We supply toys and gadgets to two large retail chains, which reopen our prices every year. We need a guarded mini camera quadcopter for first-time pilots, flown indoors.

1. Volume is 100,000 a year. Price is US$20 or less ex works, with battery and without handset, falling 3% a year.
2. Ready to fly, it fits a box insert of 210 x 175 x 50 mm. It weighs 150 g at most.
3. It hovers for ten minutes on one 3.7 V lithium cell, drawing about 26 W.
4. The drives last 300 flights without new parts.
5. The user changes the battery by hand and recharges it within eight hours from any 5 V USB-C outlet.
6. The forward camera tilts by remote control from straight down to straight up, and its picture doesn't shake.
7. Hands off, the craft holds its height and its place over the floor.
8. Walls, curtains and a flat hand laid on top must not meet the blades.
9. It survives 20 N on its edge from the front or the side, a 10 g landing, being snatched by one corner at 3 g, and a 10 N finger on the camera.
10. One control on the craft stops all rotors, even if the software has hung.
11. Blue light surrounds each rotor and shows from outside.
12. A broken propeller is replaced at home without opening the body.
13. It works from 0 to 35 C, with our 2.4 GHz handset and our 5 GHz Wi-Fi phone app.

The maker is a general consumer-goods firm with a tool room, machining, sheet metal, printing, moulding, die cutting and board assembly. Its suppliers cover castings, carbon sheet, rubber, motors, cells, optics and fasteners.

The designer's answer:

## What the craft must lift and survive

My mass budget is 117 g, but small mouldings tend to grow, so I size the drives for 130 g, or 1.28 N. Each rotor then carries 0.32 N in hover. The knocks become:

- landing: about 3 N on each foot
- snatch: 3 x 1.28 = 3.8 N on one guard
- wall: 20 N on a guard's rim
- finger: 10 N on the camera

## Four rings in a 210 x 175 box

| Choice | Taken | Rejected, and why |
|---|---|---|
| Ring size | 75 mm, with a 62 mm propeller | 85 mm just fills the box. Its 72 mm propeller needs 14% less ideal hover power, but packing gets no room and the root's lever grows. 65 mm means a 52 mm propeller and 19% more ideal power. |
| Frame | Rigid | Folding arms: the craft already fits at 190 x 155, so hinges only add cost and play. |
| Guards | Four alike, screwed to the body | One large frame needs a bigger mould, and one cracked ring scraps it all. |
| Drive | Brushless, direct | Brushed motors are cheaper, but their brushes wear over 50 flying hours. |
| Camera servo | Behind the pod, through gears | On the tilt axis, a 17 mm long servo would stick out to one side. |

The price settles the guards: one mould serves all four corners. Rotor axes are 115 mm apart across and 80 mm apart lengthwise, which leaves 5 mm between front and rear rings.

## Thrust from one cell

Hover takes about 2 mN m at roughly 19,000 rpm: 0.002 x 1,990 rad/s = 4.0 W at each shaft. Full throttle is governed to 25,000 rpm and 3.5 mN m, the motor's peak torque, and gives 0.54 N. Four rotors lift 2.16 N, 1.7 times the weight.

The voltage just suffices. Back EMF takes 2.5 V, windings, transistors, plugs and leads 3.8 A x 0.17 ohm = 0.65 V, and cell and main switch 16 A x 0.035 ohm = 0.56 V. That is 3.7 V in all, so top speed falls as the cell empties.

The 1,300 mAh cell holds 4.8 Wh. Ten minutes at 26 W take 4.3 Wh.

## A ring that takes the wall

Blade tips run at 31.0 mm radius inside a 33.2 mm bore, and the band stands 6.5 mm beyond them. Two outer struts are 3 mm wide. The inboard arm is a 6 mm channel that runs through the band into a root under the keel, and it also hides the motor leads.

A 20 N fore-and-aft knock puts 20 x 46.6 = 930 N mm on the root. Its two screws, 10.7 mm apart, would each see 87 N sideways from that moment alone. A key on the keel, 14 x 5.6 x 1.5 mm, therefore takes the knock, and the screws only clamp.

A 10 g landing bends the arms by about 1 mm, by my estimate. The roots' soles, 5.7 mm up, touch the ground only in a much harder fall.

A wire-like cage snaps on above. It stands more than 7 mm above the blades and comes off without tools. A neck under the propeller's hub leaves 0.8 mm for a lifting fork.

Eighteen blue lights lie in each band under a translucent cover. The side facing the body stays dark, because the arm passes there.

## A camera that turns without shaking

Three equal 16-tooth gears, module 0.5, link the pod to a 2 g servo 16 mm behind it. Gear play would let the picture shake, so an O-ring drags on a fixed pin with about 2.5 mN m. The servo gives 10 mN m rated. A stop lies 2.5 degrees beyond each end of the 180 degree range.

Each side plate carries about 5 N of the finger load in a plain bearing, roughly 1 MPa on a 4.9 mm journal.

## Power, stop button and wiring

The pack slides in from the rear on two rails, and a sprung latch holds it. Its USB socket faces the closed front of the bay, so it charges only outside the craft. A linear charger at 0.3 A needs 1.3 / 0.3 = 4.3 h plus the final taper. With the cell at 3.7 V it sheds 1.3 x 0.3 = 0.4 W; at 1 A it would shed 1.3 W on a small board.

The button works a latch chip and the main switch ahead of motors, servo, lights and video. The processor is not in that path.

A downward camera and a barometer serve position and height. The barometer sits in foam, out of the draught. The 2.4 and 5 GHz aerials lie apart.

Motor leads are 22 AWG with 5 A plugs. They run under the arms, through the keys and up outside the battery bay. The front camera's lead passes through a slit, hollow trunnion with its plug already on.

## Materials and processes at 100,000 a year

| Pieces | Material | Process | What it asks of the shape |
|---|---|---|---|
| Shells, lower body, guards, battery parts, pod, bracket, button | ABS | Injection moulding | Walls near 1 mm, 0.6 degree draft on deep faces |
| Light covers | Translucent ABS | Injection moulding | Open below; cemented to the ABS guards |
| Cages, propellers | PA6 | Injection moulding | Cage parted along its spokes |
| Grille, cheeks | HIPS | Injection moulding | Slots formed by shut-offs |
| Diffuser, bezel | PS | Injection moulding | Gates on bottom edges |
| Gears, trunnion | Acetal | Injection moulding | Gate stubs clear of the cheeks |
| Feet | TPE | Injection moulding | Oversize plug, pressed in |
| Barometer pads, video module tape | Foam | Die cutting | Flat outlines |
| Three boards | FR4 | Etched and reflowed | Heavy copper in the flight board, for motor current |
| Lifting fork, loose in the box | Steel, 0.5 mm | Punching and bending | Slot wider than the 3.5 mm neck; handle bent up to clear the ring |

Motors, cell, cameras, servo, video module, light strings, connectors, O-ring and screws are bought. Twenty-seven tapping screws go straight into moulded bosses, which saves inserts.

## Assembly and repair

1. Fit the downward camera, button and video module in the lower body, then the finished camera unit.
2. Build each guard with motor, foot, lights and cover. Pass its plugs inside and screw it to the keel.
3. Add the battery bay and flight board, and connect the leads.
4. Fit the nose light, close both shells from below, press on the propellers and snap on the cages.
5. Slide in the battery.

A new propeller needs the cage off and a thin fork to lift the old one. A new guard means opening the shells, because its leads plug in there.

## Check against the brief

The model that follows lacks what this table leaves open: it still has 75 mm rings, dark sides beside the body, wide-meshed cages with no grilles under the guards, a nose that shades the camera, no clutch in the tilt drive, no resistors on the USB socket's CC pins, and the small vents and ABS board posts named under 13. It shows the craft alone, without the lifting fork under 12.

| Need | Verdict |
|---|---|
| 1 Price | Not costed. The parts list must be priced against US$20 and the 3% yearly fall. One guard mould, moulded bosses and the linear charger serve it. |
| 2 Size | Met: 190 x 155 x about 45 mm in 210 x 175 x 50 mm |
| 2 Mass | To be weighed against 150 g: 117 g budgeted, perhaps 130 g. Grilles and larger rings come on top. |
| 3 Ten minutes, 26 W | Missed at my higher estimate, and to be tested. At 26 W it takes 90% of the cell; at 8 A, my higher estimate, it draws 30 W and 1.3 / 8 gives 9.8 minutes, just short. Larger rings are the first remedy; rotor spacing, roots, keys and leads have to be laid out anew for them. They must also make up for the closer cages and the grilles under 8, and the box ends their growth at 85 mm, which saves 14%. By the sum under 8 that may not be enough, so thinner ribs or a larger cell may be needed too. |
| 4 300 flights | To be tested. In the rotors' motors only the bearings wear; the tilt servo also has brushes, gears and a potentiometer that wear. |
| 5 Battery | Changed by hand, without tools; the latch's force is to be tested. Charge: 4.3 h plus taper, to be timed. For any USB-C outlet to switch on, the charge board needs a 5.1 kilohm resistor on each CC pin, still to be drawn into its circuit. |
| 6 Tilt | The pod can turn through the full range, but about 5 degrees of servo travel may be lost at a reversal, and a servo ordered for 180 degrees could stop that much short. It is therefore ordered for 190, as its own stops lie 200 apart, and driven for 180 plus the loss that the test shows. Both ends are to be tested, as is steadiness. The nose, 5 mm behind the tilt axis, hides what lies more than about 15 degrees aft of straight up. It must slope back or the pivot move forward, as far as the lens's angle of view asks. |
| 7 Holding place | To be tested |
| 8 Blades | Missed for curtains, which may be drawn in through the gaps or from below. Met for a wall that the craft leans on, by 6.5 mm from tip to rim. To be tested for a 20 N knock, in which the ring may flex toward the tips, 2.2 mm away, and for a flat hand, which depends on the cage's stiffness. A finger can still reach the blades through the cage or from below. Before release the cage needs closer openings and each guard a grille underneath, to keep out children's fingers and curtains, and the ten minutes must be tested with them on. Their ribs have to be worked out together with the ring size. Ribs 1 mm wide at 5 mm pitch fill a fifth of the stream, whose dynamic pressure is a quarter of the thrust per disc area. With a drag coefficient of 1.1, one grille eats 1.1 x 0.2 / 4 = 5.5% of the thrust, which takes 1 / 0.945^1.5 = 1.09, or about 9% more hover power. A cage with such ribs may eat as much again: 1 / 0.89^1.5 = 1.19 for both, and 1.19 x 0.86 = 1.02 even with 85 mm rings. |
| 9 Knocks | To be tested. I estimate 31 MPa at the arm's root under 20 N, against 42 MPa for ABS. There is no slip clutch in the tilt drive, so a finger off the camera's axis turns the servo back until the pod meets its stop. At the pod's face that is 10 x 7.8 = 78 mN m against the servo's peak of 15, so the servo gear needs a clutch before release. |
| 10 Stop | The circuit provides it; to be tested on the first boards |
| 11 Light | Missed: 286 of 360 degrees are lit; dark beside the body. Question to the buyer: may these 74 degrees stay dark? Lighting them takes more lights and a second cover around the arm and its leads, whose shape and fixing have to be worked out. |
| 12 Propeller | Met without opening the body: the box includes a lifting fork of 0.5 mm steel, which slips into the 0.8 mm under the hub. The force that lifts the hub off its 0.1 mm press fit is to be measured. |
| 13 Temperature | To be tested. The flight board may reach 77 C on a 35 C day, close to the 80 C that its ABS posts bear. Larger vents or posts of a more heat-resistant plastic must widen that gap. At 0 C the cell gives less charge and voltage, so flight time and thrust must be measured there too. |
| 13 Radio | Bands met; link to be tested |

design.py (build123d, millimetres) builds the pieces and their assembly, and ends with product, the parts list, where each made piece names the folder of its shop programs. Its other words: bodies: what moves as one, the first standing still; joins: how the copies of a body hold; joints: a tree, each at 0 in the pose drawn; after: joints that move first; holds_by: the pair that keeps a setting, or hand, or load; stops: copies that meet at the end of a range; couples: gears, screws, belts and cables; followers: pushed along until they touch; cables: drawn only; order: each copy with the way it comes from, and how far; show: about six seconds of the product at work; comes_out: pulls right out; limbs: a latch, tab or flap that bends as part of its piece; yearly: how many are made in a year; spec: the ratings, loads, sizes and flows of such a product; drives: what moves each axis; tools: tool points with their payload; balances: it walks, flies, swims or balances. Part 1 of 3:

FILE: design.py
import functools
import math

from build123d import *


# X runs from nose to tail, -Y is the aircraft's left side, and the feet stand on z = 0.
SIDES = (1, -1)
WALL, THIN, DRAFT = 1.0, 0.95, 0.6
BIG, SMALL = dict(d=1.7, pilot=1.3, clear=1.9, head=3.2, boss=3.6), dict(d=1.4, pilot=1.1, clear=1.6, head=2.7, boss=3.1)  # tapping screws
SCREW_SEAT = 1.1  # plastic under a screw's head

# Fuselage
SIDE_PLAN, SIDE_Z, SIDE_LEAN = ((-58, 21.4), (-20, 22.7), (48, 18.5)), 26, 15
ROOF, SHOULDER_R = ((-58, 45.3), (-8, 42.8), (48, 37.6)), 1.3
NOSE_X, NOSE_Z, NOSE_LEAN, NOSE_BEVEL, NOSE_WALL = -57.6, 34, 3, (1.1, 1.6), 1.6
TAIL_X, TAIL_Z, TAIL_LEAN, TAIL_R = 47.3, 24.5, 3, 8
CREASE = ((-56, NOSE_Z), (-28, 19.5), (-12.5, 26), (TAIL_X, TAIL_Z))
SEAM_X, SEAM_GAP, SEAM_LIP, SEAM_TONGUE_Y = -24, 0.2, 2, 11
KEEL_Z, BELLY_Z, BULGE_Z, CHIN_Z = 12.5, 16, 9.5, 31.1
KEEL_WIDTHS = (((-60, 17.6), (-53, 18.7), (-47, 19.2), (-40, 18.6), (-34, 18), (-28, 17.5)),
               ((-28, 17.5), (-20, 17.2), (-12.5, 17)),
               ((-12.5, 17), (3, 16.8), (19, 17.8), (35, 18.5), (50, 17.2)))
UNDERSIDE = ((-49.8, 26.8), (-47.3, KEEL_Z), (-26, KEEL_Z), (-21.5, BELLY_Z), (15.5, BELLY_Z), (21, BULGE_Z), (30.6, BULGE_Z), (30.9, KEEL_Z), (45.3, KEEL_Z))
JOWL = ((-56.8, 19.5, NOSE_Z), (-49.8, 20.6, 27), (-57.7, 16, CHIN_Z))
SCOOP_FRONT, SCOOP_REAR, SCOOP_Z, SCOOP_FLARE = (-5, 5.6), (26, 11.6), 41, (2.2, 1.1)
VENTS, VENT_PITCH, VENT_X, VENT_SIZE = 8, 3.1, 41, (3, 1.4)
TOWER_X, TOWER_Y, TOWER_Z = -29.5, 14, 35
INLET_X = -23.7  # cooling slots in the belly
TAIL_SCREW, TAIL_SCREW_Z = (37, 0), 32.1
LOCATING_RIBS, RAIL_T, RAIL_RAMP = (-42, -21, 2, 40), 1.15, 3
BULKHEAD_Y, BULKHEAD_Z = 9.5, 33

# Nose grille and its light, in the plane of the nose
GRILLE_HALF, GRILLE_R, GRILLE_T = ((14.9, -2.3), (17.5, 0.2), (14.9, 9.7)), 1.2, 1.1
GRILLE_FACET, GRILLE_FACET_DEEP = ((15.3, 7.5), (14.2, -2.3)), 0.35
SLOT_SIZE, SLOT_PITCH, SLOT_ROWS, SLOT_LOW = (1.7, 0.8), 1.85, (16, 18, 18, 18, 16, 16), -0.9
GRILLE_PIN, GRILLE_PINS = 1.3, [(side * 5 * SLOT_PITCH, SLOT_LOW + 2.5 * SLOT_PITCH) for side in SIDES]  # behind two of the webs
DIFFUSER_LAP, LAMP_BACK, LAMP_SCREW, LAMP_SIZE, LAMP_T = 0.45, 5.2, (12, 4), (29, 8.4), 0.8
LAMP_PADS = {"VBAT": 1.2, "NOSE_RETURN": -1.2}  # along the light board

# Rotors: each guard is drawn about its own axis, with +X pointing outboard
ROTOR_X, ROTOR_Y, TOE = 40, 57.5, 5
RING_R, RING_BORE, RING_MOUTH, RING_LOW, RING_WAIST, RING_TOP = 37.5, 33.2, 34.4, 9.1, 13.8, 16.7
GROOVE_IN, GROOVE_OUT, GROOVE_Z = 34.95, 36.05, 16.1
HOOP_TOP, LIT_HALF, PLAY = 10.6, 143, 0.1
BAND_END, BAND_LAP, LEAD_LANE = 1.2, 2.4, 35.5  # end walls of the unlit band, their tongues in the light cover, and the radius outside which the light's leads pass
LIGHTS, LIGHT_PITCH, LIGHT_Z, LIGHT_D = 18, 16, 13, 2.4
LIGHT_SILL = LIGHT_Z - LIGHT_D / 2  # the guard's inner wall rises to the lights
LIGHT_W, LUG_R, LUG_H = 2.8, 35.05, 0.8  # a light's width, and the lugs that place one under each of the cage's clips
SEAT_R, SEAT_LOW, SEAT_TOP = 8.2, 0.8, 6
STRUT_ANGLE, STRUT_W, ARM_W, STRUT_LOW, STRUT_KNEE, STRUT_BEND = 60, 3, 6, 3, 19, 14
DIMPLE_D, STRUT_DIMPLE, ARM_DIMPLE = 1.3, 31, 28.5
ROOT_END, ROOT_LOW, ROOT_HALF = 54.7, 6.5, 4.25
ROOT_SOLE = ((36.6, ROOT_LOW), (39.5, 5.7), (46, 5.7), (51, 8.3))  # radius, height: a hard landing ends on it, and it rises toward the power button
ROOT_SCREWS, ROOT_HOLE, ROOT_HOLE_SIZE = ((-41.2, 1.1), (-51.8, 0)), 46.5, (6.9, 3.6)  # the leads pass beside the outer screw, and their plugs through the hole
KEY_SPAN, KEY_HALF, KEY_H, PAD_HALF, PAD_TOP, BOSS_TOP = (39.6, 53.6), 2.8, 1.5, 3.9, 14.5, 16.4  # the keel's key, which sits in a socket of the root
ROOT_SEAT = KEEL_Z - KEY_H - SCREW_SEAT
ARM_WALL, LEAD_GRIPS = 1.3, (11, 20, 29)
ARM_PLAN = ((0, ARM_W / 2), (RING_BORE, ARM_W / 2), (RING_R, ROOT_HALF), (ROOT_END - 1.2, ROOT_HALF), (ROOT_END, ROOT_HALF - 1.2))  # radius, half width
CHANNEL_PLAN = ((0, ARM_W / 2 - ARM_WALL), (RING_R - WALL, ARM_W / 2 - ARM_WALL), (KEY_SPAN[0], ROOT_HALF - ARM_WALL), (KEY_SPAN[1] - 0.8, ROOT_HALF - ARM_WALL), (KEY_SPAN[1] + 0.1, 2))
SPOKES, SPOKE_D, CAGE_RING_D, CAGE_BEND = 9, 1.15, 1.3, 4.5
CAGE_LINE, CAGE_MIDDLE = ((6.8, 26.8), (34.2, 23.2), (35.35, 17.6)), 23.7
INBOARD_FOOT, FOOT_TOP, CLIP_W, PEG_W = 149, 18.5, 5.5, 1.9
PRONG_T, PRONG_TAPER, BARB, BARB_RAMP, CATCH_Z = 0.75, 0.2, 0.4, 60, 12.8
BELL_R, BELL_LOW, BELL_TOP = 7.75, 7.3, 13.2
SHAFT_D, SHAFT_TOP, SHAFT_GRIP, MOTOR_PCD, MOTOR_SCREW = 1.5, 16, 0.1, 6.6, 1.4  # 13 mm outrunner with a knurled shaft end, on three M1.4 screws
STATOR_R, STATOR_LOW, STATOR_H, BASE_TOP, TUBE_D, BEARING = 6.3, 8.7, 3, 8, 4.8, (4, 1.2)
HUB_D, HUB_LOW, HUB_TOP, CAP_D, CAP_TOP, CAP_RING = 7, 14, 16.1, 4.4, 17, (2, 3)
NECK_D = 3.5  # leaves room under the hub for the fork that lifts the propeller off
BLADES, BLADE_Z, BLADE_T, BLADE_EDGE = 3, 15.08, 0.92, 0.5
BLADE = ((2, 3.6, 22, 0), (6, 5, 23, 0.1), (10.5, 7.6, 25, 0.3), (16, 9.2, 21, 0.3), (22, 8.6, 17, 0), (27.5, 6.2, 14, -0.7), (30.9, 2.6, 12, -1.4))  # radius, chord, angle, sweep

# Camera: the pod is drawn with +Z along its line of sight
PIVOT_X, PIVOT_Z = -62.2, 18.2
POD_FRONT = ((-3.4, 19.2, 15.8, 4.4), (2.5, 19, 15.6, 4.4), (7.8, 15.2, 12.4, 3.6))  # depth, width, height, corner
POD_BACK, POD_FACE = (-7, 17.4, 11, 3.6), 1.4
BEZEL, BEZEL_W, LENS_D = (12.6, 9.6, 3), 0.9, 5.8
POD_SCREW, POD_PAD = (5.9, 3.2), 7.3
SENSOR, SENSOR_LONG, BARREL_D = 8, 5.7, 7  # 8 mm camera module with an M7 lens
FORK_Y, ARM_Y, ARM_H, ARM_RISE, CHEEK_R, CHEEK_Y, CHEEK_ROUND = 9.9, 14.1, 5.65, 7.5, 6.1, 15.6, 3.8
JOURNAL_D, JOURNAL_FLATS, JOURNAL_PLAY, GRIP, RUN = 4.8, 3.8, 0.12, 0.1, 0.2
LEAD_BORE, LEAD_SLIT, CAMERA_LEAD, CAMERA_PLUG = 2, 1.1, 0.8, (4.6, 3.2, 1)  # the lead is laid in sideways, with its plug on
O_RING, O_RING_SQUEEZE, O_RING_SEAT = (2, 1), 0.15, 1.2  # friction ring in the pod gear: bore and cord
MODULE, TEETH, ADDENDUM, GEAR_W, BACKLASH, IDLER_PIN, IDLER_PLAY = 0.5, 16, 0.4, 2, 0.06, 3, 0.1
GATE_ROOM = 0.4  # idler and servo gear stand back from the cheek, so that their gates' stubs run free
GEAR_STEP, GEAR_OUT = MODULE * TEETH, FORK_Y + THIN + 0.15 + GEAR_W
SERVO, SERVO_AXIS, SPLINE_D, SPLINE_FLAT, SERVO_NECK = (8, 17, 16), 4, 3, 1.1, 5  # 2 g class servo
SERVO_X = PIVOT_X + 2 * GEAR_STEP
HOUSING_X = SERVO[0] / 2 + PLAY + 1.15
EAR_Z, EAR_REACH, SOLE_T, SOLE_Y, BRACKET_SCREW = 14.8, (-4.5, 2.3), 2, 19, (-44.2, 16.2)
STOP_R, STOP_HALF, FINGER_W = (3.3, 4.6), 68, 2.2  # the tilt stop lies 2.5 degrees beyond each end of the range, before the servo's own
DOWN_CAMERA_X, RIBBON_TAPE = 25.8, (30, 6, 0.1)

# Battery, boards and button
CELL, CELL_HEAD = (55, 28, 8.5), (3, 22, 3.2)  # 1,300 mAh pouch and its protection circuit; the case leaves it 0.9 in length, 0.6 in width and 0.8 to swell
PACK_FRONT, PACK_REAR, PACK_Y, PACK_LOW, PACK_TOP, BAY_PLAY = -20.3, 47.6, 15.4, 18, 29.2, 0.25
PACK_LEAD_IN, LIP_Y, GRIP_RIBS = 0.8, 6, (49.2, 51, 52.8)
LATCH_ROOT, LATCH_Y, LATCH_Z, LATCH_CATCH, LATCH_END, LATCH_BARB = 31.6, 3.2, 15.2, 44.3, 53.5, 1.1
LATCH_T, LATCH_SWING, SILL_Z = 1.7, 6.5, LATCH_Z - 0.2
CHARGER_X, CHARGER_SIZE, CHARGER_Z, CHARGER_T, USB_Y = -14.35, (9.9, 28.1), 24.1, 0.8, 8.4
CHARGER_CORNER = 2  # its rear corners bear on two stops, which take the push of the USB plug
CHARGE_LAMPS = ((-2.9, -12.6), (0.1, -12.6))  # on the charge board: charging and full
BAY_LOW, BAY_END, BAY_EARS, BAY_EAR_Y, BAY_EAR_Z = 23.5, 41.5, (-11, 14), 18.4, 26.5
APRON_X, APRON_LOW = (24, 39), 16.8  # the bay's walls reach down between the pack and the rear rotors' leads
BAY_ROOF, BAY_RIB_X = PACK_TOP + BAY_PLAY, (-14.1, -12.7)
BOARD_Z, BOARD_T, BOARD_X, BOARD_Y, TONGUE_X, TONGUE_Y = 32.6, 1.0, (-34, 30), 15.5, -25.8, 10.8
BOARD_SCREWS = [(x, side * 12.9) for x in (-15, 20.5) for side in SIDES]
BLADE_PLUG_X, CONTACT_Y, CONTACT_W, CONTACT_FUNNEL = (-25.6, -21.7), 1.6, 7.4, 0.5
CONTACT_TAILS, THERMISTOR_PAD = {"VCELL": (-1.9, -CONTACT_Y), "GND": (-1.9, CONTACT_Y)}, (2.8, -5.6)  # on the charge board; the cell's leads end on them
BUTTON_X, BUTTON_D, BUTTON_PROUD, BUTTON_GAP, STEM_D, SWITCH_H, SWITCH_TRAVEL = -30.3, 4, 5.4, 0.3, 2, 1.5, 0.25
VIDEO, VIDEO_LOW, VIDEO_PORT, TAPE = (20, 20, 3), 18.5, (6.5, 4), (14, 10, 1)
BAROMETER_AT, AERIAL_AT = (-9.2, 0), (3.5, 14.2)
BAROMETER_PAD, BAROMETER_WINDOW, BAROMETER_FRAME_T, BAROMETER_FOAM_T = (6, 5.6), (3, 2.6, 0.5), 1.5, 2
MOTOR_PITCH, MOTOR_PLUG, MOTOR_SOCKET, MOTOR_LEAD = 1.7, (6.7, 4.8, 1.6), (7.5, 5.6, 1.8), 1.0  # keyed power plug of the DF65 kind, 5 A a pin on thin-walled 22 AWG wire
MOTOR_SOCKETS = {"front left": (-21.5, -12.5, 0), "front right": (-21.5, 12.5, 180), "rear right": (27, 9.4, 90), "rear left": (27, -9.4, 90)}  # x, y, turn
PIN_PITCH, SOCKET_H, PLUG_GRIP = 1.25, 4.2, 0.7  # keyed signal plugs of the PicoBlade kind, 1 A a pin
RING_PINS = ("VBAT", "RING_RETURN")
SOCKETS = {  # on the flight board: what each pin carries, from pin 1 on, x, y, turn, lying flat
    "light front left": (RING_PINS, -30.5, -8.2, 0, False), "light front right": (RING_PINS, -30.5, 8.2, 180, False),
    "light rear left": (RING_PINS, 27, -2.9, 90, True), "light rear right": (RING_PINS, 27, 2.9, 90, True),
    "nose light": (("VBAT", "NOSE_RETURN"), -23.5, -7.4, 0, False), "servo": (("GND", "VBAT", "SERVO"), -23.5, 7.4, 180, False),
    "video": (("VBAT", "GND", "TX", "RX"), -17.2, 0, -90, False)}


def sin(a):
    return math.sin(math.radians(a))


def cos(a):
    return math.cos(math.radians(a))


def tan(a):
    return math.tan(math.radians(a))


def on_arc(points, x):
    """Height at x of the arch through three points."""
    arc = Edge.make_three_point_arc(*points)
    return arc.arc_center.Y + math.sqrt(arc.radius ** 2 - (x - arc.arc_center.X) ** 2)


def half_width(x, z):
    return on_arc(SIDE_PLAN, x) - (z - SIDE_Z) * tan(SIDE_LEAN)


def crease_z(x):
    (x0, z0), (x1, z1) = next((pair for pair in zip(CREASE, CREASE[1:]) if x <= pair[1][0]), CREASE[-2:])
    return z0 + (z1 - z0) * (x - x0) / (x1 - x0)


def nose_x(z):
    return NOSE_X + (z - NOSE_Z) * tan(NOSE_LEAN)


def outline(points, plane=Plane.XY, r=0):
    """A polygon on a plane, its corners rounded by r."""
    face = Face(Wire.make_polygon(points))
    face = face if face.normal_at().Z > 0 else Face(Wire.make_polygon(points[::-1]))
    return plane * (face.fillet_2d(r, face.vertices()) if r else face)


def mirrored(points):
    """A half outline and its mirror image about the second axis."""
    return [*points, *((-u, v) for u, v in points[::-1])]


def prism(face, low, high, draft=0):
    """A plan outline raised from low to high (or sunk, if high is less), narrowing by the draft."""
    way = 1 if high > low else -1
    face = Pos(0, 0, low) * (face if face.normal_at().Z * way > 0 else -face)
    return Solid.extrude_taper(face, (0, 0, high - low), draft) if draft else Solid.extrude(face, (0, 0, high - low))


def oblong(x0, x1, y0, y1, r=0):
    (x0, x1), (y0, y1) = sorted((x0, x1)), sorted((y0, y1))
    return outline([(x0, y0), (x1, y0), (x1, y1), (x0, y1)], r=r)


def block(x0, x1, y0, y1, z0, z1, draft=0, r=0):
    return prism(oblong(x0, x1, y0, y1, r), z0, z1, draft)


def post(at, d, z0, z1, draft=0):
    """A boss or hole along Z, d across at z1 and wider at z0 by the draft."""
    plane, long = Plane((*at, z0), x_dir=(1, 0, 0), z_dir=(0, 0, z1 - z0)), abs(z1 - z0)
    return Solid.make_cone(d / 2 + long * tan(draft), d / 2, long, plane) if draft else Solid.make_cylinder(d / 2, long, plane)


def turned(points, half_angle=180, about=0):
    """A section (radius, height) revolved about Z, to both sides of a direction."""
    section = points if isinstance(points, Face) else outline(points)
    return Solid.revolve(Rot(0, 0, about - half_angle) * (Plane.XZ * section), 2 * half_angle, Axis.Z)


def facet(points):
    """The plane through three points, looking away from the fuselage's middle."""
    a, b, c = map(Vector, points)
    normal = (b - a).cross(c - a).normalized()
    return Plane(a, z_dir=normal if normal.dot(a - Vector(0, 0, NOSE_Z)) > 0 else -normal)


NOSE = Plane((NOSE_X, 0, NOSE_Z), x_dir=(0, 1, 0), z_dir=(cos(NOSE_LEAN), 0, -sin(NOSE_LEAN)))
SEAM = Plane((SEAM_X, 0, on_arc(ROOF, SEAM_X)), x_dir=(0, 1, 0), z_dir=(on_arc(ROOF, SEAM_X) - CREASE[2][1], 0, CREASE[2][0] - SEAM_X))


# ---- Skin of the fuselage


def nose_bevels():
    across, deep = NOSE_BEVEL
    top = on_arc(ROOF, NOSE_X)
    rim = lambda z, side: (nose_x(z) + deep, side * half_width(NOSE_X + deep, z), z)
    return [facet([(nose_x(top) + deep, 5, top), (nose_x(top) + deep, -5, top), (nose_x(top), 0, top - across)]),
            *(facet([rim(NOSE_Z, side), rim(top, side), (NOSE_X, side * (half_width(NOSE_X + deep, NOSE_Z) - across), NOSE_Z)]) for side in SIDES)]


def scoop(grow=0):
    """The ramp sunk in the roof; grown by a wall, it is the bulge under it."""
    (x0, y0), (x1, y1), (ahead, aside), rise = SCOOP_FRONT, SCOOP_REAR, SCOOP_FLARE, 4
    floor = Plane((x0, 0, SCOOP_Z - grow), x_dir=(x1 - x0, 0, on_arc(ROOF, x1) - SCOOP_Z), z_dir=(SCOOP_Z - on_arc(ROOF, x1), 0, x1 - x0))
    long, spread = x1 - x0 + 8, (y1 - y0) / (x1 - x0)
    with BuildPart() as ramp:
        sections = []
        for up in (0, rise):
            front, wide = -up * ahead - grow / 4, y0 + up * aside + grow / 2
            sections.append(outline([(front, -wide - front * spread), (long, -wide - long * spread), (long, wide + long * spread), (front, wide + front * spread)], floor.offset(up), 1.2 + up / 4))
        loft(sections, ruled=True)
    return ramp.part


@functools.cache
def upper_skin(inset=0):
    """The fuselage from the crease up: arched roof, leaning sides, bevelled nose, rounded tail."""
    low, high, ends = 15, 48, (-62, -10, 52)
    with BuildPart() as skin:
        for z in (low, high):
            with BuildSketch(Plane.XY.offset(z)):
                with BuildLine():
                    right, left = (ThreePointArc([(x, side * (half_width(x, z) - inset / cos(SIDE_LEAN))) for x in ends]) for side in SIDES)
                    Line(right @ 0, left @ 0)
                    Line(right @ 1, left @ 1)
                make_face()
        loft(ruled=True)
        with BuildSketch(Plane.XZ) as profile:
            with BuildLine():
                front, rear = nose_x(on_arc(ROOF, NOSE_X)), TAIL_X - (ROOF[2][1] - TAIL_Z) * tan(TAIL_LEAN)
                roof = ThreePointArc([(x, on_arc(ROOF, x)) for x in (front, 0, rear)])
                Polyline(roof @ 1, (TAIL_X + (TAIL_Z - low + 3) * tan(TAIL_LEAN), low - 3), (nose_x(low - 3), low - 3), roof @ 0)
            make_face()
            fillet(profile.vertices().sort_by_distance((rear, ROOF[2][1], 0))[0], TAIL_R)
            if inset:
                offset(amount=-inset, kind=Kind.INTERSECTION)
        extrude(amount=30, both=True, mode=Mode.INTERSECT)
        if inset:
            split(bisect_by=NOSE.offset(NOSE_WALL * inset / WALL), keep=Keep.TOP)
        else:
            fillet([e for e in skin.edges() if abs(e.center().Y) > 5 and e.center().X > NOSE_X + 3 and e.center().Z > low + 1], SHOULDER_R)
            for bevel in nose_bevels():
                split(bisect_by=bevel, keep=Keep.BOTTOM)
        add(scoop(inset), mode=Mode.SUBTRACT)
    return skin.part


def jowl(side, inset):
    """The facet under each corner of the nose, which ends at the step."""
    x, z = UNDERSIDE[0]
    with BuildPart() as corner:
        extrude(outline([(NOSE_X - 5, z - 1), (x + inset + 0.1, z - 1), (x + inset + 0.1, NOSE_Z + 5), (NOSE_X - 5, NOSE_Z + 5)], Plane.XZ), 30, both=True)
        split(bisect_by=facet([(u, side * v, w) for u, v, w in JOWL]).offset(-inset), keep=Keep.TOP)
    return corner.part


@functools.cache
def lower_skin(inset=0):
    """The fuselage from the crease down: flanks that tuck in, a chin, and a keel under each pair of rings."""
    low, over = BULGE_Z - 1, 1.5
    with BuildPart() as skin:
        for stations in KEEL_WIDTHS:
            sections = []
            for x, keel in stations:
                top = crease_z(x)
                flare = (half_width(x, top) - keel) / (top - KEEL_Z)
                sections.append(outline(mirrored([(keel + (z - KEEL_Z) * flare - inset * math.hypot(1, flare), z) for z in (low, top + over)]), Plane.YZ.offset(x)))
            loft(sections)
        with BuildSketch(Plane.XZ) as profile:
            add(outline([(nose_x(42), 42), (nose_x(CHIN_Z), CHIN_Z), *UNDERSIDE, (TAIL_X, TAIL_Z), (TAIL_X, 42)]))
            if inset:
                offset(amount=-inset, kind=Kind.INTERSECTION)
            fillet([v for v in profile.vertices() if -28 < v.X < 25], 2.5)
        extrude(amount=30, both=True, mode=Mode.INTERSECT)
        for side in SIDES:
            add(jowl(side, inset), mode=Mode.SUBTRACT)
        if inset:
            split(bisect_by=NOSE.offset(NOSE_WALL * inset / WALL), keep=Keep.TOP)
        else:
            for bevel in nose_bevels()[1:]:
                split(bisect_by=bevel, keep=Keep.BOTTOM)
    return skin.part


def under_crease(lift=0):
    """All that lies below the parting of the shells."""
    line = [(-100, NOSE_Z), *CREASE, (100, TAIL_Z)]
    with BuildPart() as below:
        extrude(outline([*((x, z + lift) for x, z in line), (100, -30), (-100, -30)], Plane.XZ), 70, both=True)
    return below.part


# ---- Places

ROTORS = {"front left": (-1, -1), "front right": (-1, 1), "rear right": (1, 1), "rear left": (1, -1)}
GUARDS = [Pos(a * ROTOR_X, b * ROTOR_Y, 0) * Rot(0, 0, b * (90 - a * TOE)) for a, b in ROTORS.values()]
POD = Location(Plane((PIVOT_X, 0, PIVOT_Z), x_dir=(0, -1, 0), z_dir=(-1, 0, 0)))
WINDOW_X = (SERVO_X - HOUSING_X - 0.3, SERVO_X + ARM_H + 0.25)
SPOKE_ANGLES = [(k - SPOKES // 2) * 360 / SPOKES for k in range(SPOKES)]
FOOT_ANGLES = [-INBOARD_FOOT, *SPOKE_ANGLES[1:-1], INBOARD_FOOT]
LIGHT_ANGLES = [(k - (LIGHTS - 1) / 2) * LIGHT_PITCH for k in range(LIGHTS)]


def spot(place, *point):
    return tuple((place * Pos(*point)).position)


def across(x, y, z, side=1):
    """A place whose Z points across the aircraft, toward that side."""
    return Location(Plane((x, y, z), x_dir=(1, 0, 0), z_dir=(0, side, 0)))


# ---- Shells

def grille_outline(grow=0):
    face = outline(mirrored(GRILLE_HALF), r=GRILLE_R)
    return Face(face.outer_wire().offset_2d(grow)) if grow else face


def nose_opening():
    return NOSE * prism(grille_outline(PLAY), -1, NOSE_WALL + 0.05)


def bay_opening():
    return block(TAIL_X - 4, TAIL_X + 2, -PACK_Y - BAY_PLAY, PACK_Y + BAY_PLAY, PACK_LOW - PLAY, BAY_ROOF)


def diffuser_stops(z0, z1):
    """Two ribs that hold the diffuser against the frame of the nose."""
    back = NOSE_WALL + WALL + PLAY
    with BuildPart() as ribs:
        for side in SIDES:
            add(block(NOSE_X, nose_x(z1) + back + 1.6, side * 7, side * (7 + THIN), z0, z1))
        split(bisect_by=NOSE.offset(back), keep=Keep.TOP)
    return ribs.part


def rail(side):
    """The pack slides on two rails, which rise from the sill by a ramp and hold the downward camera between them."""
    inner, sill = SENSOR / 2 + PLAY, TAIL_X - 2
    with BuildPart() as rib:
        add(block(PACK_FRONT, TAIL_X, side * inner, side * (inner + RAIL_T), BULGE_Z, PACK_LOW, DRAFT))
        split(bisect_by=Plane((sill - RAIL_RAMP, 0, PACK_LOW), z_dir=(0.3, 0, RAIL_RAMP)), keep=Keep.BOTTOM)
    return rib.part


def root_key():
    """Hangs from the keel over each guard's root: it locates the guard and takes a knock on the ring off the screws."""
    with BuildPart() as key:
        add(block(-KEY_SPAN[0], -KEY_SPAN[1], -KEY_HALF, KEY_HALF, KEEL_Z, KEEL_Z - KEY_H, r=1))
        chamfer(key.faces().sort_by(Axis.Z)[0].edges(), 0.3)
    return key.part


@functools.cache
def tub_fittings():
    """Bosses, towers, rails and ribs inside the lower body."""
    floor = KEEL_Z + WALL / 2
    with BuildPart() as room:
        add(lower_skin(WALL / 2) & under_crease())
        add(upper_skin(WALL + PLAY) - under_crease())
    with BuildPart() as fittings:
        for side in SIDES:
            add(post((TOWER_X, side * TOWER_Y), BIG["head"] + 0.4 + 2 * THIN, floor, TOWER_Z, DRAFT))
            add(post((BRACKET_SCREW[0], side * BRACKET_SCREW[1]), BIG["boss"], floor, PACK_LOW, DRAFT))
            add(rail(side))
            for x in BAY_EARS:
                add(post((x, side * BAY_EAR_Y), SMALL["boss"], BELLY_Z, BAY_EAR_Z, DRAFT))
                add(block(x - 0.55, x + 0.55, side * BAY_EAR_Y, side * 24, BELLY_Z, crease_z(x) - 1, DRAFT))
            for x in LOCATING_RIBS:
                top = crease_z(x) + 2
                add(block(x - 0.6, x + 0.6, side * (half_width(x, top) - 2.3), side * 26, floor, top, DRAFT))
        for guard in GUARDS:
            add(guard * block(-RING_R, -KEY_SPAN[1], -PAD_HALF, PAD_HALF, floor, PAD_TOP, r=1))
            add([guard * post(at, BIG["boss"], floor, BOSS_TOP, DRAFT) for at in ROOT_SCREWS])
        add(block(WINDOW_X[1], WINDOW_X[1] + 1.35, -BULKHEAD_Y, BULKHEAD_Y, floor, BULKHEAD_Z, DRAFT))
        add(room.part, mode=Mode.INTERSECT)
    return fittings.part


def camera_window():
    return block(*WINDOW_X, -ARM_Y - 0.2, ARM_Y + 0.2, BULGE_Z, CHIN_Z - 1)


def tower_wells():
    return [post((TOWER_X, side * TOWER_Y), BIG["head"] + 0.4, KEEL_Z - 1, TOWER_Z - SCREW_SEAT, DRAFT) for side in SIDES]


def keel_pilots():
    """Tapered pilot holes for the screws that come up through the keel."""
    d = BIG["pilot"] - 0.06
    return [*(post((BRACKET_SCREW[0], side * BRACKET_SCREW[1]), d, KEEL_Z - 0.2, PACK_LOW + 0.2, DRAFT) for side in SIDES),
            *(guard * post(at, d, KEEL_Z - KEY_H - 0.2, BOSS_TOP + 0.2, DRAFT) for guard in GUARDS for at in ROOT_SCREWS)]


def latch_notch():
    return block(TAIL_X - 4, TAIL_X + 2, -LATCH_Y - 0.3, LATCH_Y + 0.3, SILL_Z, PACK_LOW)


def vents(x, low, high):
    with BuildPart() as slots:
        with BuildSketch(Plane.XY.offset(low)):
            with Locations((x, 0)), GridLocations(0, VENT_PITCH, 1, VENTS):
                RectangleRounded(*VENT_SIZE, 0.4)
        extrude(amount=high - low)
    return slots.part


def make_lower_body():
    with BuildPart() as tub:
        add(lower_skin())
        add(under_crease(), mode=Mode.INTERSECT)
        add(lower_skin(WALL), mode=Mode.SUBTRACT)
        add([nose_opening(), camera_window(), bay_opening(), latch_notch()], mode=Mode.SUBTRACT)
        add([tub_fittings(), *(guard * root_key() for guard in GUARDS)])
        add(diffuser_stops(CHIN_Z - 2, NOSE_Z - 1) & lower_skin(WALL / 2))
        add([*tower_wells(), *keel_pilots()], mode=Mode.SUBTRACT)
        holes = [post((BUTTON_X, 0), BUTTON_D + RUN, BULGE_Z, BELLY_Z),
                 post((DOWN_CAMERA_X, 0), LENS_D, BULGE_Z - 1, KEEL_Z),
                 post(TAIL_SCREW, BIG["head"] + 0.4, BULGE_Z, BELLY_Z)]  # for the driver
        for side in SIDES:
            holes.append(post((TOWER_X, side * TOWER_Y), BIG["clear"], TOWER_Z - 2, TOWER_Z + 1))
            holes += [post((x, side * BAY_EAR_Y), SMALL["pilot"] - 0.1, BAY_EAR_Z, PACK_LOW + 1, DRAFT) for x in BAY_EARS]
        holes += [guard * lead_hole(ROOT_SEAT, PAD_TOP + 0.1) for guard in GUARDS]
        add(holes, mode=Mode.SUBTRACT)
        add(vents(INLET_X, KEEL_Z, BELLY_Z + 2), mode=Mode.SUBTRACT)
    return tub.part


def roof_boss(at, low):
    """A screw boss that hangs from the roof."""
    with BuildPart() as boss:
        add(post(at, BIG["boss"], ROOF[0][1], low, DRAFT))
        add(upper_skin(WALL / 2), mode=Mode.INTERSECT)
        add(post(at, BIG["pilot"] - 0.1, low, on_arc(ROOF, at[0]) - WALL - 0.1, DRAFT), mode=Mode.SUBTRACT)
    return boss.part


@functools.cache
def canopy():
    with BuildPart() as shell:
        add(upper_skin())
        add([upper_skin(WALL), under_crease()], mode=Mode.SUBTRACT)
    return shell.part


def make_front_shell():
    with BuildPart() as shell:
        add(canopy())
        split(bisect_by=SEAM.offset(-SEAM_GAP), keep=Keep.BOTTOM)
        add([nose_opening(), block(SEAM_X - SEAM_GAP, SEAM_X + 3, -SEAM_TONGUE_Y - 0.3, SEAM_TONGUE_Y + 0.3, NOSE_Z, ROOF[0][1])], mode=Mode.SUBTRACT)
        add([roof_boss((TOWER_X, side * TOWER_Y), TOWER_Z) for side in SIDES])
        add(diffuser_stops(ROOF[0][1] - 3, ROOF[0][1]) & upper_skin(WALL / 2))
    return shell.part


def seam_tongue():
    """The rear shell's tongue, which the front shell holds down."""
    top, under = on_arc(ROOF, SEAM_X), on_arc(ROOF, SEAM_X + 1) - WALL - 0.05
    with BuildPart() as tongue:
        extrude(outline([(SEAM_X - SEAM_LIP, under), (SEAM_X, under), (SEAM_X, top), (SEAM_X + 4, under + 0.2), (SEAM_X + 2.2, under - THIN), (SEAM_X - SEAM_LIP + 0.3, under - THIN)], Plane.XZ), SEAM_TONGUE_Y, both=True)
    return tongue.part


def make_rear_shell():
    with BuildPart() as shell:
        add(canopy())
        split(bisect_by=SEAM, keep=Keep.TOP)
        add(bay_opening(), mode=Mode.SUBTRACT)
        add(vents(VENT_X, NOSE_Z, ROOF[0][1]), mode=Mode.SUBTRACT)
        add([roof_boss(TAIL_SCREW, TAIL_SCREW_Z), seam_tongue()])
    return shell.part


def grille_slots():
    """Rows of slots that lean left and right in turn."""
    with BuildSketch(mode=Mode.PRIVATE) as slot:
        SlotOverall(*SLOT_SIZE)
    return [Pos((k + 0.5) * SLOT_PITCH, SLOT_LOW + row * SLOT_PITCH) * Rot(0, 0, 45 if (k + row) % 2 else -45) * slot.face()
            for row, count in enumerate(SLOT_ROWS) for k in range(-count // 2, count // 2)]


def make_grille():
    with BuildPart() as grille:
        extrude(grille_outline(), GRILLE_T)
        for side in SIDES:  # each end falls back in a facet
            corners = [*((side * u, v, 0) for u, v in GRILLE_FACET), (side * GRILLE_HALF[1][0], GRILLE_HALF[1][1], GRILLE_FACET_DEEP)]
            split(bisect_by=facet(corners), keep=Keep.BOTTOM)
        add([prism(slot, 0, GRILLE_T) for slot in grille_slots()], mode=Mode.SUBTRACT)
        add([post(at, GRILLE_PIN, GRILLE_T, 2 * GRILLE_T) for at in GRILLE_PINS])
        chamfer([edge for face in grille.faces().group_by(Axis.Z)[-1] for edge in face.edges()], 0.3)
    return grille.part


def diffuser_recess():
    return prism(grille_outline(-1.2), NOSE_WALL + WALL, 2 * GRILLE_T, 3)


def make_diffuser():
    """Lies flat behind the grille, on its two pins; its back carries the light board."""
    back = NOSE_WALL + WALL
    with BuildPart() as diffuser:
        add(prism(grille_outline(DIFFUSER_LAP), NOSE_WALL, back))
        split(bisect_by=Plane.XZ.offset(-GRILLE_HALF[0][1] - 0.1), keep=Keep.BOTTOM)
        add(prism(grille_outline(-0.1), GRILLE_T, NOSE_WALL))
        add([diffuser_recess(), *(post(at, GRILLE_PIN + RUN, GRILLE_T, back) for at in GRILLE_PINS)], mode=Mode.SUBTRACT)
        for side in SIDES:
            at = (side * LAMP_SCREW[0], LAMP_SCREW[1])
            add(post(at, SMALL["boss"], NOSE_WALL, LAMP_BACK, DRAFT))
            add(post(at, SMALL["pilot"], NOSE_WALL - 0.1, LAMP_BACK), mode=Mode.SUBTRACT)
    return diffuser.part


def make_power_button():
    """Stands out below the ends of the guards' roots, where a fingertip reaches it, and runs up to the switch under the flight board."""
    face, floor, top = KEEL_Z - BUTTON_PROUD, KEEL_Z + WALL, BOARD_Z - SWITCH_H - BUTTON_GAP
    with BuildPart() as button:
        add(turned([(0, face), (BUTTON_D / 2 - 0.3, face), (BUTTON_D / 2, face + 0.3), (BUTTON_D / 2, floor), (BUTTON_D / 2 + 0.7, floor), (BUTTON_D / 2 + 0.7, floor + THIN),
                    (STEM_D / 2 + 0.2, floor + THIN), (STEM_D / 2, top - 0.3), (STEM_D / 2 - 0.3, top), (0, top)]))
    return button.part


# ---- Guards

def band_section():
    lean = (RING_TOP - RING_LOW) * tan(DRAFT)
    face = outline([(RING_BORE, RING_LOW), (RING_R, RING_LOW), (RING_R - lean, RING_TOP), (GROOVE_OUT, RING_TOP), (GROOVE_OUT, GROOVE_Z),
                    (GROOVE_IN, GROOVE_Z), (GROOVE_IN, RING_TOP), (RING_MOUTH, RING_TOP), (RING_BORE + lean, RING_WAIST)])
    face = face.fillet_2d(0.6, face.vertices().sort_by_distance((RING_R, RING_TOP, 0))[:1])
    return face.fillet_2d(3, face.vertices().sort_by_distance((RING_BORE, RING_WAIST, 0))[:1])


def channel_section():
    """The hollow of the band, where the lights lie."""
    inner, outer, roof, lean = RING_BORE + WALL, RING_R - WALL, GROOVE_Z - WALL, (GROOVE_Z - RING_LOW) * tan(DRAFT)
    return [(inner, RING_LOW - 1), (outer, RING_LOW - 1), (outer - lean, roof), (RING_MOUTH + 0.4, roof), (inner + lean, RING_WAIST - 0.1)]


def unlit_wedge(z0, z1, grow=0):
    """The part of the band that faces the fuselage and has no lights; it narrows from z0 to z1 by the draft."""
    far, tip = 2 * RING_R, grow / sin(LIT_HALF)
    return prism(outline([(tip, 0), *((tip - far, side * far * tan(LIT_HALF)) for side in SIDES)]), z0, z1, DRAFT)


def foot_sector(inner, outer, low, high, wide, angle):
    return turned([(inner, low), (outer, low), (outer, high), (inner, high)], math.degrees(wide / 2 / GROOVE_OUT), angle)


def peg_slots(angles):
    return [foot_sector(GROOVE_IN - 0.02, GROOVE_OUT + 0.02, GROOVE_Z - WALL - 0.2, RING_TOP + 0.2, PEG_W + 2 * PLAY, angle) for angle in angles]


def beside_clips(near, far, low, high, radii, draft=0):
    """A strip on both sides of each of the cage's clips, from near to far off its middle."""
    ring = foot_sector(*radii, low, high, 2 * far + 2, 0)
    strips = [block(0, RING_R + 2, side * near, side * far, high, low, draft) & ring for side in SIDES]
    return [Rot(0, 0, angle) * strip for angle in FOOT_ANGLES[1::2] for strip in strips]


def lead_hole(low, high):
    long, wide = ROOT_HOLE_SIZE
    return block(-ROOT_HOLE - long / 2, -ROOT_HOLE + long / 2, -wide / 2, wide / 2, low, high, r=0.6)


def strut_section(low, high, end, knee=STRUT_KNEE):
    """Profile of a strut: level at the motor seat, then curving up to the ring. low and high: its heights at both ends."""
    start, rim = SEAT_R - 1.5, RING_BORE + THIN
    face = outline([(start, low[0]), (STRUT_KNEE, low[0]), (rim, low[1]), (end, low[1]), (end, high[1]), (rim - 0.6, high[1]), (knee, high[0]), (start, high[0])])
    return face.fillet_2d(STRUT_BEND, [v for v in face.vertices() if start + 1 < v.X < rim - 1])


def strut(section, plan, angle):
    with BuildPart() as bar:
        extrude(Plane.XZ * section, 2 * ARM_W, both=True)
        add(plan, mode=Mode.INTERSECT)
    return Rot(0, 0, angle) * bar.part


def arm_plan(half=ARM_PLAN):
    """The inboard strut runs on through the band as one beam, and widens into the root under the keel."""
    return prism(outline([(r, y) for y, r in mirrored([(y, r) for r, y in half])]), STRUT_LOW - 2, RING_TOP, DRAFT)


def root_relief(end=ROOT_END + 1):
    """The room under the root's rising end."""
    (near, low), (far, high) = ROOT_SOLE[2:]
    return Solid.extrude(outline([(-near, 0), (-near, low), (-far, high), (-end, high), (-end, 0)], Plane.XZ.offset(ARM_W)), (0, 2 * ARM_W, 0))


def root_socket():
    """Takes the keel's key."""
    play = PLAY / 2
    return block(play - KEY_SPAN[0], -KEY_SPAN[1] - play, -KEY_HALF - play, KEY_HALF + play, KEEL_Z - KEY_H, KEEL_Z + 1, r=1 + play)


def band_tongues():
    """Each end of the unlit band runs on along the hoop as a tongue; the light cover laps it and is cemented to it."""
    (roof_r, roof), (waist_r, waist) = channel_section()[-2:]
    sill, lean = RING_BORE + WALL, (roof - HOOP_TOP) * tan(DRAFT)
    section = [(sill, HOOP_TOP), (LEAD_LANE + lean, HOOP_TOP), (LEAD_LANE, roof - PLAY), (roof_r + PLAY, roof - PLAY), (waist_r + PLAY, waist), (sill + 1.5 * PLAY, LIGHT_SILL), (sill, LIGHT_SILL)]
    return turned(section) & unlit_wedge(HOOP_TOP, RING_TOP, BAND_LAP)


def light_lugs():
    """A pair on the hoop under each clip keeps the light there midway between the prongs."""
    near = (LIGHT_W + PLAY) / 2
    return beside_clips(near, near + WALL, HOOP_TOP + LUG_H, HOOP_TOP, (RING_BORE + WALL / 2, LUG_R), DRAFT)


def guard_hollows():
    """All that is cored out from below: motor seat, lead channel with its grips, root, and the unlit part of the band between its end walls."""
    inner = ARM_W / 2 - ARM_WALL
    grips = [post((r, side * (inner + 0.3)), 1, 0, RING_TOP) for r in LEAD_GRIPS for side in SIDES]
    under_socket = block(KEY_SPAN[0] - 1.1, ROOT_END, -ARM_W, ARM_W, ROOT_SEAT, RING_TOP)
    channel = strut_section((STRUT_LOW - 1, STRUT_LOW - 0.5), (SEAT_TOP - SCREW_SEAT - 0.05, KEEL_Z - SCREW_SEAT), ROOT_END, STRUT_KNEE - 2)
    unlit = turned(channel_section(), 180 - LIT_HALF, 180) & unlit_wedge(RING_LOW - 2, RING_TOP, -BAND_END)
    return [post((0, 0), 2 * (SEAT_R - THIN - PLAY), 0, SEAT_TOP - SCREW_SEAT, DRAFT),
            block(-SEAT_R - 0.5, 2 - SEAT_R, -inner, inner, 0, STRUT_LOW - 0.5),
            strut(channel, arm_plan(CHANNEL_PLAN) - grips - under_socket, 180),
            *(unlit - Rot(0, 0, 180) * (arm_plan() - arm_plan(CHANNEL_PLAN))).solids(),
            turned(oblong(LEAD_LANE, RING_R - WALL, RING_LOW - 1, HOOP_TOP + 1), 2.3, LIT_HALF + 0.7)]  # the light's leads slip in here from the side and pass the end wall


def make_guard_ring():
    sill, hoop = RING_BORE + WALL + PLAY / 2, RING_R - WALL - PLAY
    outer, inboard = (SEAT_TOP - 0.5, HOOP_TOP), (SEAT_TOP - 0.1, KEEL_Z)
    with BuildPart() as guard:
        add(turned(band_section()))
        add(turned([(RING_BORE - 1, LIGHT_SILL), (sill, LIGHT_SILL), (sill, HOOP_TOP), (hoop, HOOP_TOP), (hoop, RING_LOW - 1), (RING_R + 1, RING_LOW - 1), (RING_R + 1, RING_TOP + 1), (RING_BORE - 1, RING_TOP + 1)], LIT_HALF + 2)
            - unlit_wedge(RING_LOW - 2, RING_TOP + 2), mode=Mode.SUBTRACT)  # seat of the light cover
        add([band_tongues(), *light_lugs()])
        add(turned([(0, SEAT_LOW), (SEAT_R, SEAT_LOW), (SEAT_R - 0.05, SEAT_TOP - 0.3), (SEAT_R - 0.35, SEAT_TOP), (0, SEAT_TOP)]))
        for side in SIDES:
            add(strut(strut_section((STRUT_LOW, RING_LOW), outer, hoop - 1), block(0, RING_R, -STRUT_W / 2, STRUT_W / 2, STRUT_LOW - 2, RING_TOP, 1), side * STRUT_ANGLE))
        add(strut(strut_section((STRUT_LOW, ROOT_LOW), inboard, ROOT_END + 1, STRUT_KNEE - 2), arm_plan(), 180))
        add(strut(outline([*ROOT_SOLE, (ROOT_SOLE[0][0], RING_LOW)]), arm_plan(), 180))
        add([*guard_hollows(), root_relief(), root_socket()], mode=Mode.SUBTRACT)
        holes = [*peg_slots(FOOT_ANGLES[::SPOKES - 1]), lead_hole(RING_LOW, KEEL_Z + 1), post((0, 0), BEARING[0] - 0.6, 0, SEAT_TOP), motor_lead_slot(MOTOR_PLUG[0] / 2 + 0.25, 5.9)]
        holes += [post(at, BIG["clear"], RING_LOW, KEEL_Z + 1) for at in ROOT_SCREWS]
        holes += [post(at, MOTOR_SCREW + 0.2, 0, SEAT_TOP) for at in motor_holes()]
        for angle, r, high, knee in ((STRUT_ANGLE, STRUT_DIMPLE, outer, STRUT_KNEE), (-STRUT_ANGLE, STRUT_DIMPLE, outer, STRUT_KNEE), (180, ARM_DIMPLE, inboard, STRUT_KNEE - 2)):
            z = high[0] + (high[1] - high[0]) * (r - knee) / (RING_BORE + THIN - 0.6 - knee)
            holes.append(Rot(0, 0, angle) * Pos(r, 0, z + DIMPLE_D - 0.1) * Solid.make_sphere(DIMPLE_D))
        add(holes, mode=Mode.SUBTRACT)
    return guard.part

def sill_room():
    return turned([(RING_BORE - 0.3, RING_LOW - 1), (GROOVE_IN, RING_LOW - 1), (GROOVE_IN, LIGHT_SILL), (RING_BORE - 0.3, LIGHT_SILL)], LIT_HALF + 0.5)


def make_light_cover():
    """The translucent part of the band: closed on both faces, the lights glow through its walls."""
    edge, roof = CLIP_W / 2 + 0.03, GROOVE_Z - WALL
    with BuildPart() as cover:
        add(turned(band_section(), LIT_HALF + 1))
        add([unlit_wedge(RING_TOP + 1, RING_LOW - 1, 1.5 * PLAY), turned(channel_section(), LIT_HALF), sill_room(), *peg_slots(FOOT_ANGLES[2:-1:2])], mode=Mode.SUBTRACT)
        add(beside_clips(edge, edge + WALL, CATCH_Z, roof + 0.3, (RING_BORE + THIN, RING_R - WALL / 2), DRAFT))  # ribs that the cage's barbs catch under
        add(beside_clips(edge - PRONG_T - BARB - 0.15, edge, roof - 0.2, RING_TOP + 0.2, (GROOVE_IN - 0.02, GROOVE_OUT + 0.02)), mode=Mode.SUBTRACT)
    return cover.part


def make_light_string():
    middle = (RING_BORE + RING_R) / 2 + 0.05
    with BuildPart() as string:
        add(turned([(middle - 0.25, HOOP_TOP), (middle + 0.25, HOOP_TOP), (middle + 0.25, HOOP_TOP + 0.8), (middle - 0.25, HOOP_TOP + 0.8)], LIGHT_ANGLES[-1]))
        add([Rot(0, 0, angle) * block(middle - 0.9, middle + 0.9, -LIGHT_W / 2, LIGHT_W / 2, HOOP_TOP, LIGHT_Z + LIGHT_D / 2) for angle in LIGHT_ANGLES])
    return string.part


def cage_line():
    """A spoke's centre line, in its own plane."""
    with BuildLine(Plane.XZ) as line:
        FilletPolyline(*CAGE_LINE, radius=CAGE_BEND)
    return line.wire()


def rib(path, along):
    """The round section of a spoke, square to its path."""
    way = path % along
    return Face(Wire.make_circle(SPOKE_D / 2, Plane(path @ along, x_dir=way.cross(Vector(0, 1, 0.4)), z_dir=way)))


def make_cage():
    (hub_r, hub_z), (shoulder_r, shoulder_z) = CAGE_LINE[:2]
    line, slope = cage_line(), math.degrees(math.atan2(hub_z - shoulder_z, shoulder_r - hub_r))
    middle_r, middle_z = CAGE_MIDDLE, hub_z - (CAGE_MIDDLE - hub_r) * tan(slope)
    swing = SPOKE_ANGLES[-1] - INBOARD_FOOT
    eased = lambda r: (1 - cos(180 * min(max((r - middle_r - 0.5) / (shoulder_r - middle_r - 3), 0), 1))) / 2
    with BuildPart() as cage:
        with BuildSketch(Plane.XZ.rotated((0, 0, 180))):
            with Locations((hub_r, hub_z), (middle_r, middle_z)):
                RegularPolygon(CAGE_RING_D / 2, 4, major_radius=False, rotation=45)
            fillet(vertices(), CAGE_RING_D / 2 - 0.15)
        revolve(axis=Axis.Z)
        for k, angle in enumerate(SPOKE_ANGLES):
            if angle == FOOT_ANGLES[k]:
                add(Rot(0, 0, angle) * Solid.sweep(rib(line, 0), line))
            else:  # the two legs beside the fuselage swing away from it
                path = Edge.make_spline([p.rotate(Axis.Z, -math.copysign(swing, angle) * eased(p.X)) for p in line.positions([n / 16 for n in range(17)])])
                add(Rot(0, 0, angle) * Solid.make_loft([rib(path, n / 24).outer_wire() for n in range(25)]))
            with BuildSketch(Rot(0, 0, angle) * Pos(middle_r, 0, middle_z) * Rot(0, slope, 0)):  # web at the crossing
                RegularPolygon(2.1, 4)
                with Locations(((hub_r - middle_r) / cos(slope), 0)):  # and at the hub
                    Polygon((0, -1.7), (2.3, 0), (0, 1.7), align=None)
            extrude(amount=0.35, both=True)
        for k, angle in enumerate(FOOT_ANGLES):
            inner, outer = GROOVE_IN + PLAY / 2, GROOVE_OUT - PLAY / 2
            if k % 2:
                edge, tip = CLIP_W / 2, CATCH_Z - 1.2
                barb = CATCH_Z - BARB / tan(BARB_RAMP)
                prong = [(edge - PRONG_T, GROOVE_Z), (edge - PRONG_T + PRONG_TAPER, tip), (edge - 0.05, tip), (edge + BARB, barb - 0.2), (edge + BARB, barb), (edge, CATCH_Z)]  # lets go at about 8 N
                with BuildPart(mode=Mode.PRIVATE) as clip:
                    extrude(outline(mirrored([*prong, (edge, FOOT_TOP - 0.7), (SPOKE_D / 2 + 0.3, FOOT_TOP + 0.3)]), Plane.YZ), RING_R)
                    add(foot_sector(inner, outer, tip - 1, FOOT_TOP + 1, 2 * CLIP_W, 0), mode=Mode.INTERSECT)
                add(Rot(0, 0, angle) * clip.part)
            else:
                end = GROOVE_Z - WALL - 0.05
                add(turned([(inner + 0.2, end - 0.3), (outer - 0.2, end - 0.3), (outer, end), (outer, FOOT_TOP), (inner, FOOT_TOP), (inner, end)], math.degrees(PEG_W / 2 / GROOVE_OUT), angle))
    return cage.part


def make_foot():
    """A soft plug, 0.4 oversize, that closes the motor seat from below."""
    grip = SEAT_R - THIN - PLAY + (SEAT_TOP - SCREW_SEAT - SEAT_LOW) * tan(DRAFT) + 0.2
    with BuildPart() as foot:
        add(turned([(0, 0), (SEAT_R - 0.5, 0), (SEAT_R - 0.1, SEAT_LOW), (grip, SEAT_LOW), (grip, STRUT_LOW - 0.9), (grip - 0.4, STRUT_LOW - 0.5), (grip - 1.1, STRUT_LOW - 0.5), (grip - 1.1, SEAT_LOW), (0, SEAT_LOW)]))
    return foot.part


# ---- Motors and propellers

def motor_holes():
    return [(MOTOR_PCD / 2 * cos(a), MOTOR_PCD / 2 * sin(a)) for a in (0, 120, 240)]


def motor_lead_slot(half, reach):
    """In the seat it is wide enough to pass the plug."""
    return block(-reach, -MOTOR_PCD / 2 - 0.2, -half, half, SEAT_TOP - 2, BASE_TOP + 1, r=0.5)


def make_motor_base():
    top = STATOR_LOW + STATOR_H
    with BuildPart() as base:
        add(turned([(BEARING[0] / 2, SEAT_TOP), (BELL_R, SEAT_TOP), (BELL_R, BELL_LOW - 0.3), (STATOR_R - 1, BELL_LOW - 0.3), (STATOR_R - 1.6, BASE_TOP), (TUBE_D / 2, BASE_TOP), (TUBE_D / 2, top),
                    (BEARING[0] / 2, top), (BEARING[0] / 2, top - BEARING[1]), (SHAFT_D, top - BEARING[1]), (SHAFT_D, SEAT_TOP + BEARING[1]), (BEARING[0] / 2, SEAT_TOP + BEARING[1])]))
        add([motor_lead_slot(1.6, 7), *(post(at, MOTOR_SCREW, SEAT_TOP, BASE_TOP) for at in motor_holes())], mode=Mode.SUBTRACT)
    return base.part


def make_motor_stator():
    """Nine laminated teeth."""
    with BuildPart() as stator:
        with BuildSketch(Plane.XY.offset(STATOR_LOW)):
            Circle(STATOR_R)
            Circle(STATOR_R - 0.6, mode=Mode.SUBTRACT)
            with PolarLocations(STATOR_R, 9, 20):
                Rectangle(2, 0.8, mode=Mode.SUBTRACT)
            with PolarLocations(STATOR_R / 2 + 1, 9):
                Rectangle(STATOR_R - 2.6, 1)
            Circle(TUBE_D / 2 + 0.7)
            Circle(TUBE_D / 2, mode=Mode.SUBTRACT)
        extrude(amount=STATOR_H)
    return stator.part


def make_motor_winding():
    """A coil on each tooth, joined at the star point."""
    inner, outer, top = TUBE_D / 2 + 0.9, STATOR_R - 0.85, STATOR_LOW + STATOR_H
    with BuildPart() as winding:
        with BuildSketch(Plane.YZ.offset(inner)):
            with Locations((0, STATOR_LOW + STATOR_H / 2)):
                RectangleRounded(2.2, STATOR_H + 1, 0.6)
                Rectangle(1, STATOR_H, mode=Mode.SUBTRACT)
        coil = extrude(amount=outer - inner, mode=Mode.PRIVATE)
        with PolarLocations(0, 9):
            add(coil)
        add(turned([(inner - 0.3, top + 0.1), (inner + 0.2, top + 0.1), (inner + 0.2, top + 0.4), (inner - 0.3, top + 0.4)]))
    return winding.part


def make_motor_bearing():
    with BuildPart() as bearing:  # 681X, 1.5 x 4 x 1.2
        add(post((0, 0), BEARING[0], 0, BEARING[1]))
        add(post((0, 0), SHAFT_D, 0, BEARING[1]), mode=Mode.SUBTRACT)
    return bearing.part


def make_motor_bell():
    """The bell with its shaft and the clip under the lower bearing."""
    roof, r = BELL_TOP - 0.7, SHAFT_D / 2
    with BuildPart() as bell:
        add(turned([(0, SEAT_TOP - 0.7), (r, SEAT_TOP - 0.7), (r, SEAT_TOP - 0.35), (r + 0.5, SEAT_TOP - 0.35), (r + 0.5, SEAT_TOP - 0.05), (r, SEAT_TOP - 0.05), (r, STATOR_LOW + STATOR_H + 0.05),
                    (r + 0.4, STATOR_LOW + STATOR_H + 0.05), (r + 1, roof), (BELL_R - 0.45, roof), (BELL_R - 0.45, BELL_LOW), (BELL_R, BELL_LOW), (BELL_R, BELL_TOP - 0.4), (BELL_R - 0.4, BELL_TOP),
                    (r, BELL_TOP), (r, SHAFT_TOP - 0.2), (r - 0.2, SHAFT_TOP), (0, SHAFT_TOP)]))
        with BuildSketch(Plane.XY.offset(roof)):
            with PolarLocations(5.3, 5):
                SlotOverall(2.8, 1, rotation=50)
            with PolarLocations(6.4, 5, 36):
                Circle(0.5)
        extrude(amount=1, mode=Mode.SUBTRACT)
    return bell.part


def make_motor_magnets():
    """Twelve poles, bonded inside the bell."""
    with BuildPart() as magnets:
        with BuildSketch(Plane.XY.offset(STATOR_LOW - 0.4)):
            Circle(BELL_R - 0.45)
            Circle(STATOR_R + 0.25, mode=Mode.SUBTRACT)
            with PolarLocations(STATOR_R + 0.25, 12):
                Rectangle(1.2, 0.6, mode=Mode.SUBTRACT)
        extrude(amount=STATOR_H + 0.8)
    return magnets.part


def camber(row, along, hand):
    """A point on a blade section's camber line: along runs from -1 at the trailing edge to 1 at the leading edge."""
    r, chord, angle, sweep = row
    return Vector(r, hand * (sweep + along * chord / 2 * cos(angle)), BLADE_Z + along * chord / 2 * sin(angle) + 0.045 * chord * (0.6 - along ** 2))


def arch(a, middle, b):
    return Edge.make_bezier(a, middle * 2 - (a + b) / 2, b)


def blade_section(row, hand):
    up = Vector(0, 0, 0.5)
    top, under = ([camber(row, t, hand) + up * (way * (BLADE_EDGE if t else BLADE_T)) for t in (-1, 0, 1)] for way in SIDES)
    return Face(Wire([arch(*top), Edge.make_line(top[2], under[2]), arch(*under[::-1]), Edge.make_line(under[0], top[0])]))


def propeller(hand):
    with BuildPart() as blade:
        loft([blade_section(row, hand) for row in BLADE])
    with BuildPart() as rotor:
        add([post((0, 0), NECK_D, BELL_TOP, HUB_LOW), post((0, 0), HUB_D, HUB_LOW, HUB_TOP)])
        add(post((0, 0), CAP_D, HUB_TOP, CAP_TOP))
        fillet(rotor.edges().filter_by(GeomType.CIRCLE).sort_by(Axis.Z)[-1], 0.6)
        add(turned(oblong(CAP_RING[0] / 2, CAP_RING[1] / 2, CAP_TOP - 0.3, CAP_TOP)), mode=Mode.SUBTRACT)
        with PolarLocations(0, BLADES):
            add(blade.part)
        bore = (SHAFT_D - SHAFT_GRIP) / 2
        add(turned([(0, BELL_TOP), (bore + 0.3, BELL_TOP), (bore, BELL_TOP + 0.3), (bore, SHAFT_TOP + 0.1), (0, SHAFT_TOP + 0.1)]), mode=Mode.SUBTRACT)
    return rotor.part


def make_propeller_cw():
    return propeller(-1)


def make_propeller_ccw():
    return propeller(1)


# ---- Camera

def pod_section(row, inset=0):
    z, wide, high, r = row
    return Pos(0, 0, z) * oblong(inset - wide / 2, wide / 2 - inset, inset - high / 2, high / 2 - inset, r - inset)


def pod_skin(rows, inset=0):
    with BuildPart() as skin:
        loft([pod_section(row, inset) for row in rows], ruled=True)
    return skin.part


def journal_end(low, high, grow=0):
    """The two-flat end by which gear and trunnion hold the pod."""
    with BuildPart() as end:
        add(post((0, 0), JOURNAL_D + grow, low, high))
        add(block(-JOURNAL_D, JOURNAL_D, -(JOURNAL_FLATS + grow) / 2, (JOURNAL_FLATS + grow) / 2, low, high), mode=Mode.INTERSECT)
    return end.part


def pod_socket(side, reach=FORK_Y):
    return Location(Plane((0, 0, 0), x_dir=(0, 0, 1), z_dir=(side, 0, 0))) * journal_end(POD_PAD - 0.3, reach)


def pod_slit():
    """Opens the right socket toward the rim, for the camera's lead; the pod's back shuts it."""
    return block(0.3 - POD_PAD, -FORK_Y, -LEAD_SLIT / 2, LEAD_SLIT / 2, POD_FRONT[0][0], 0)
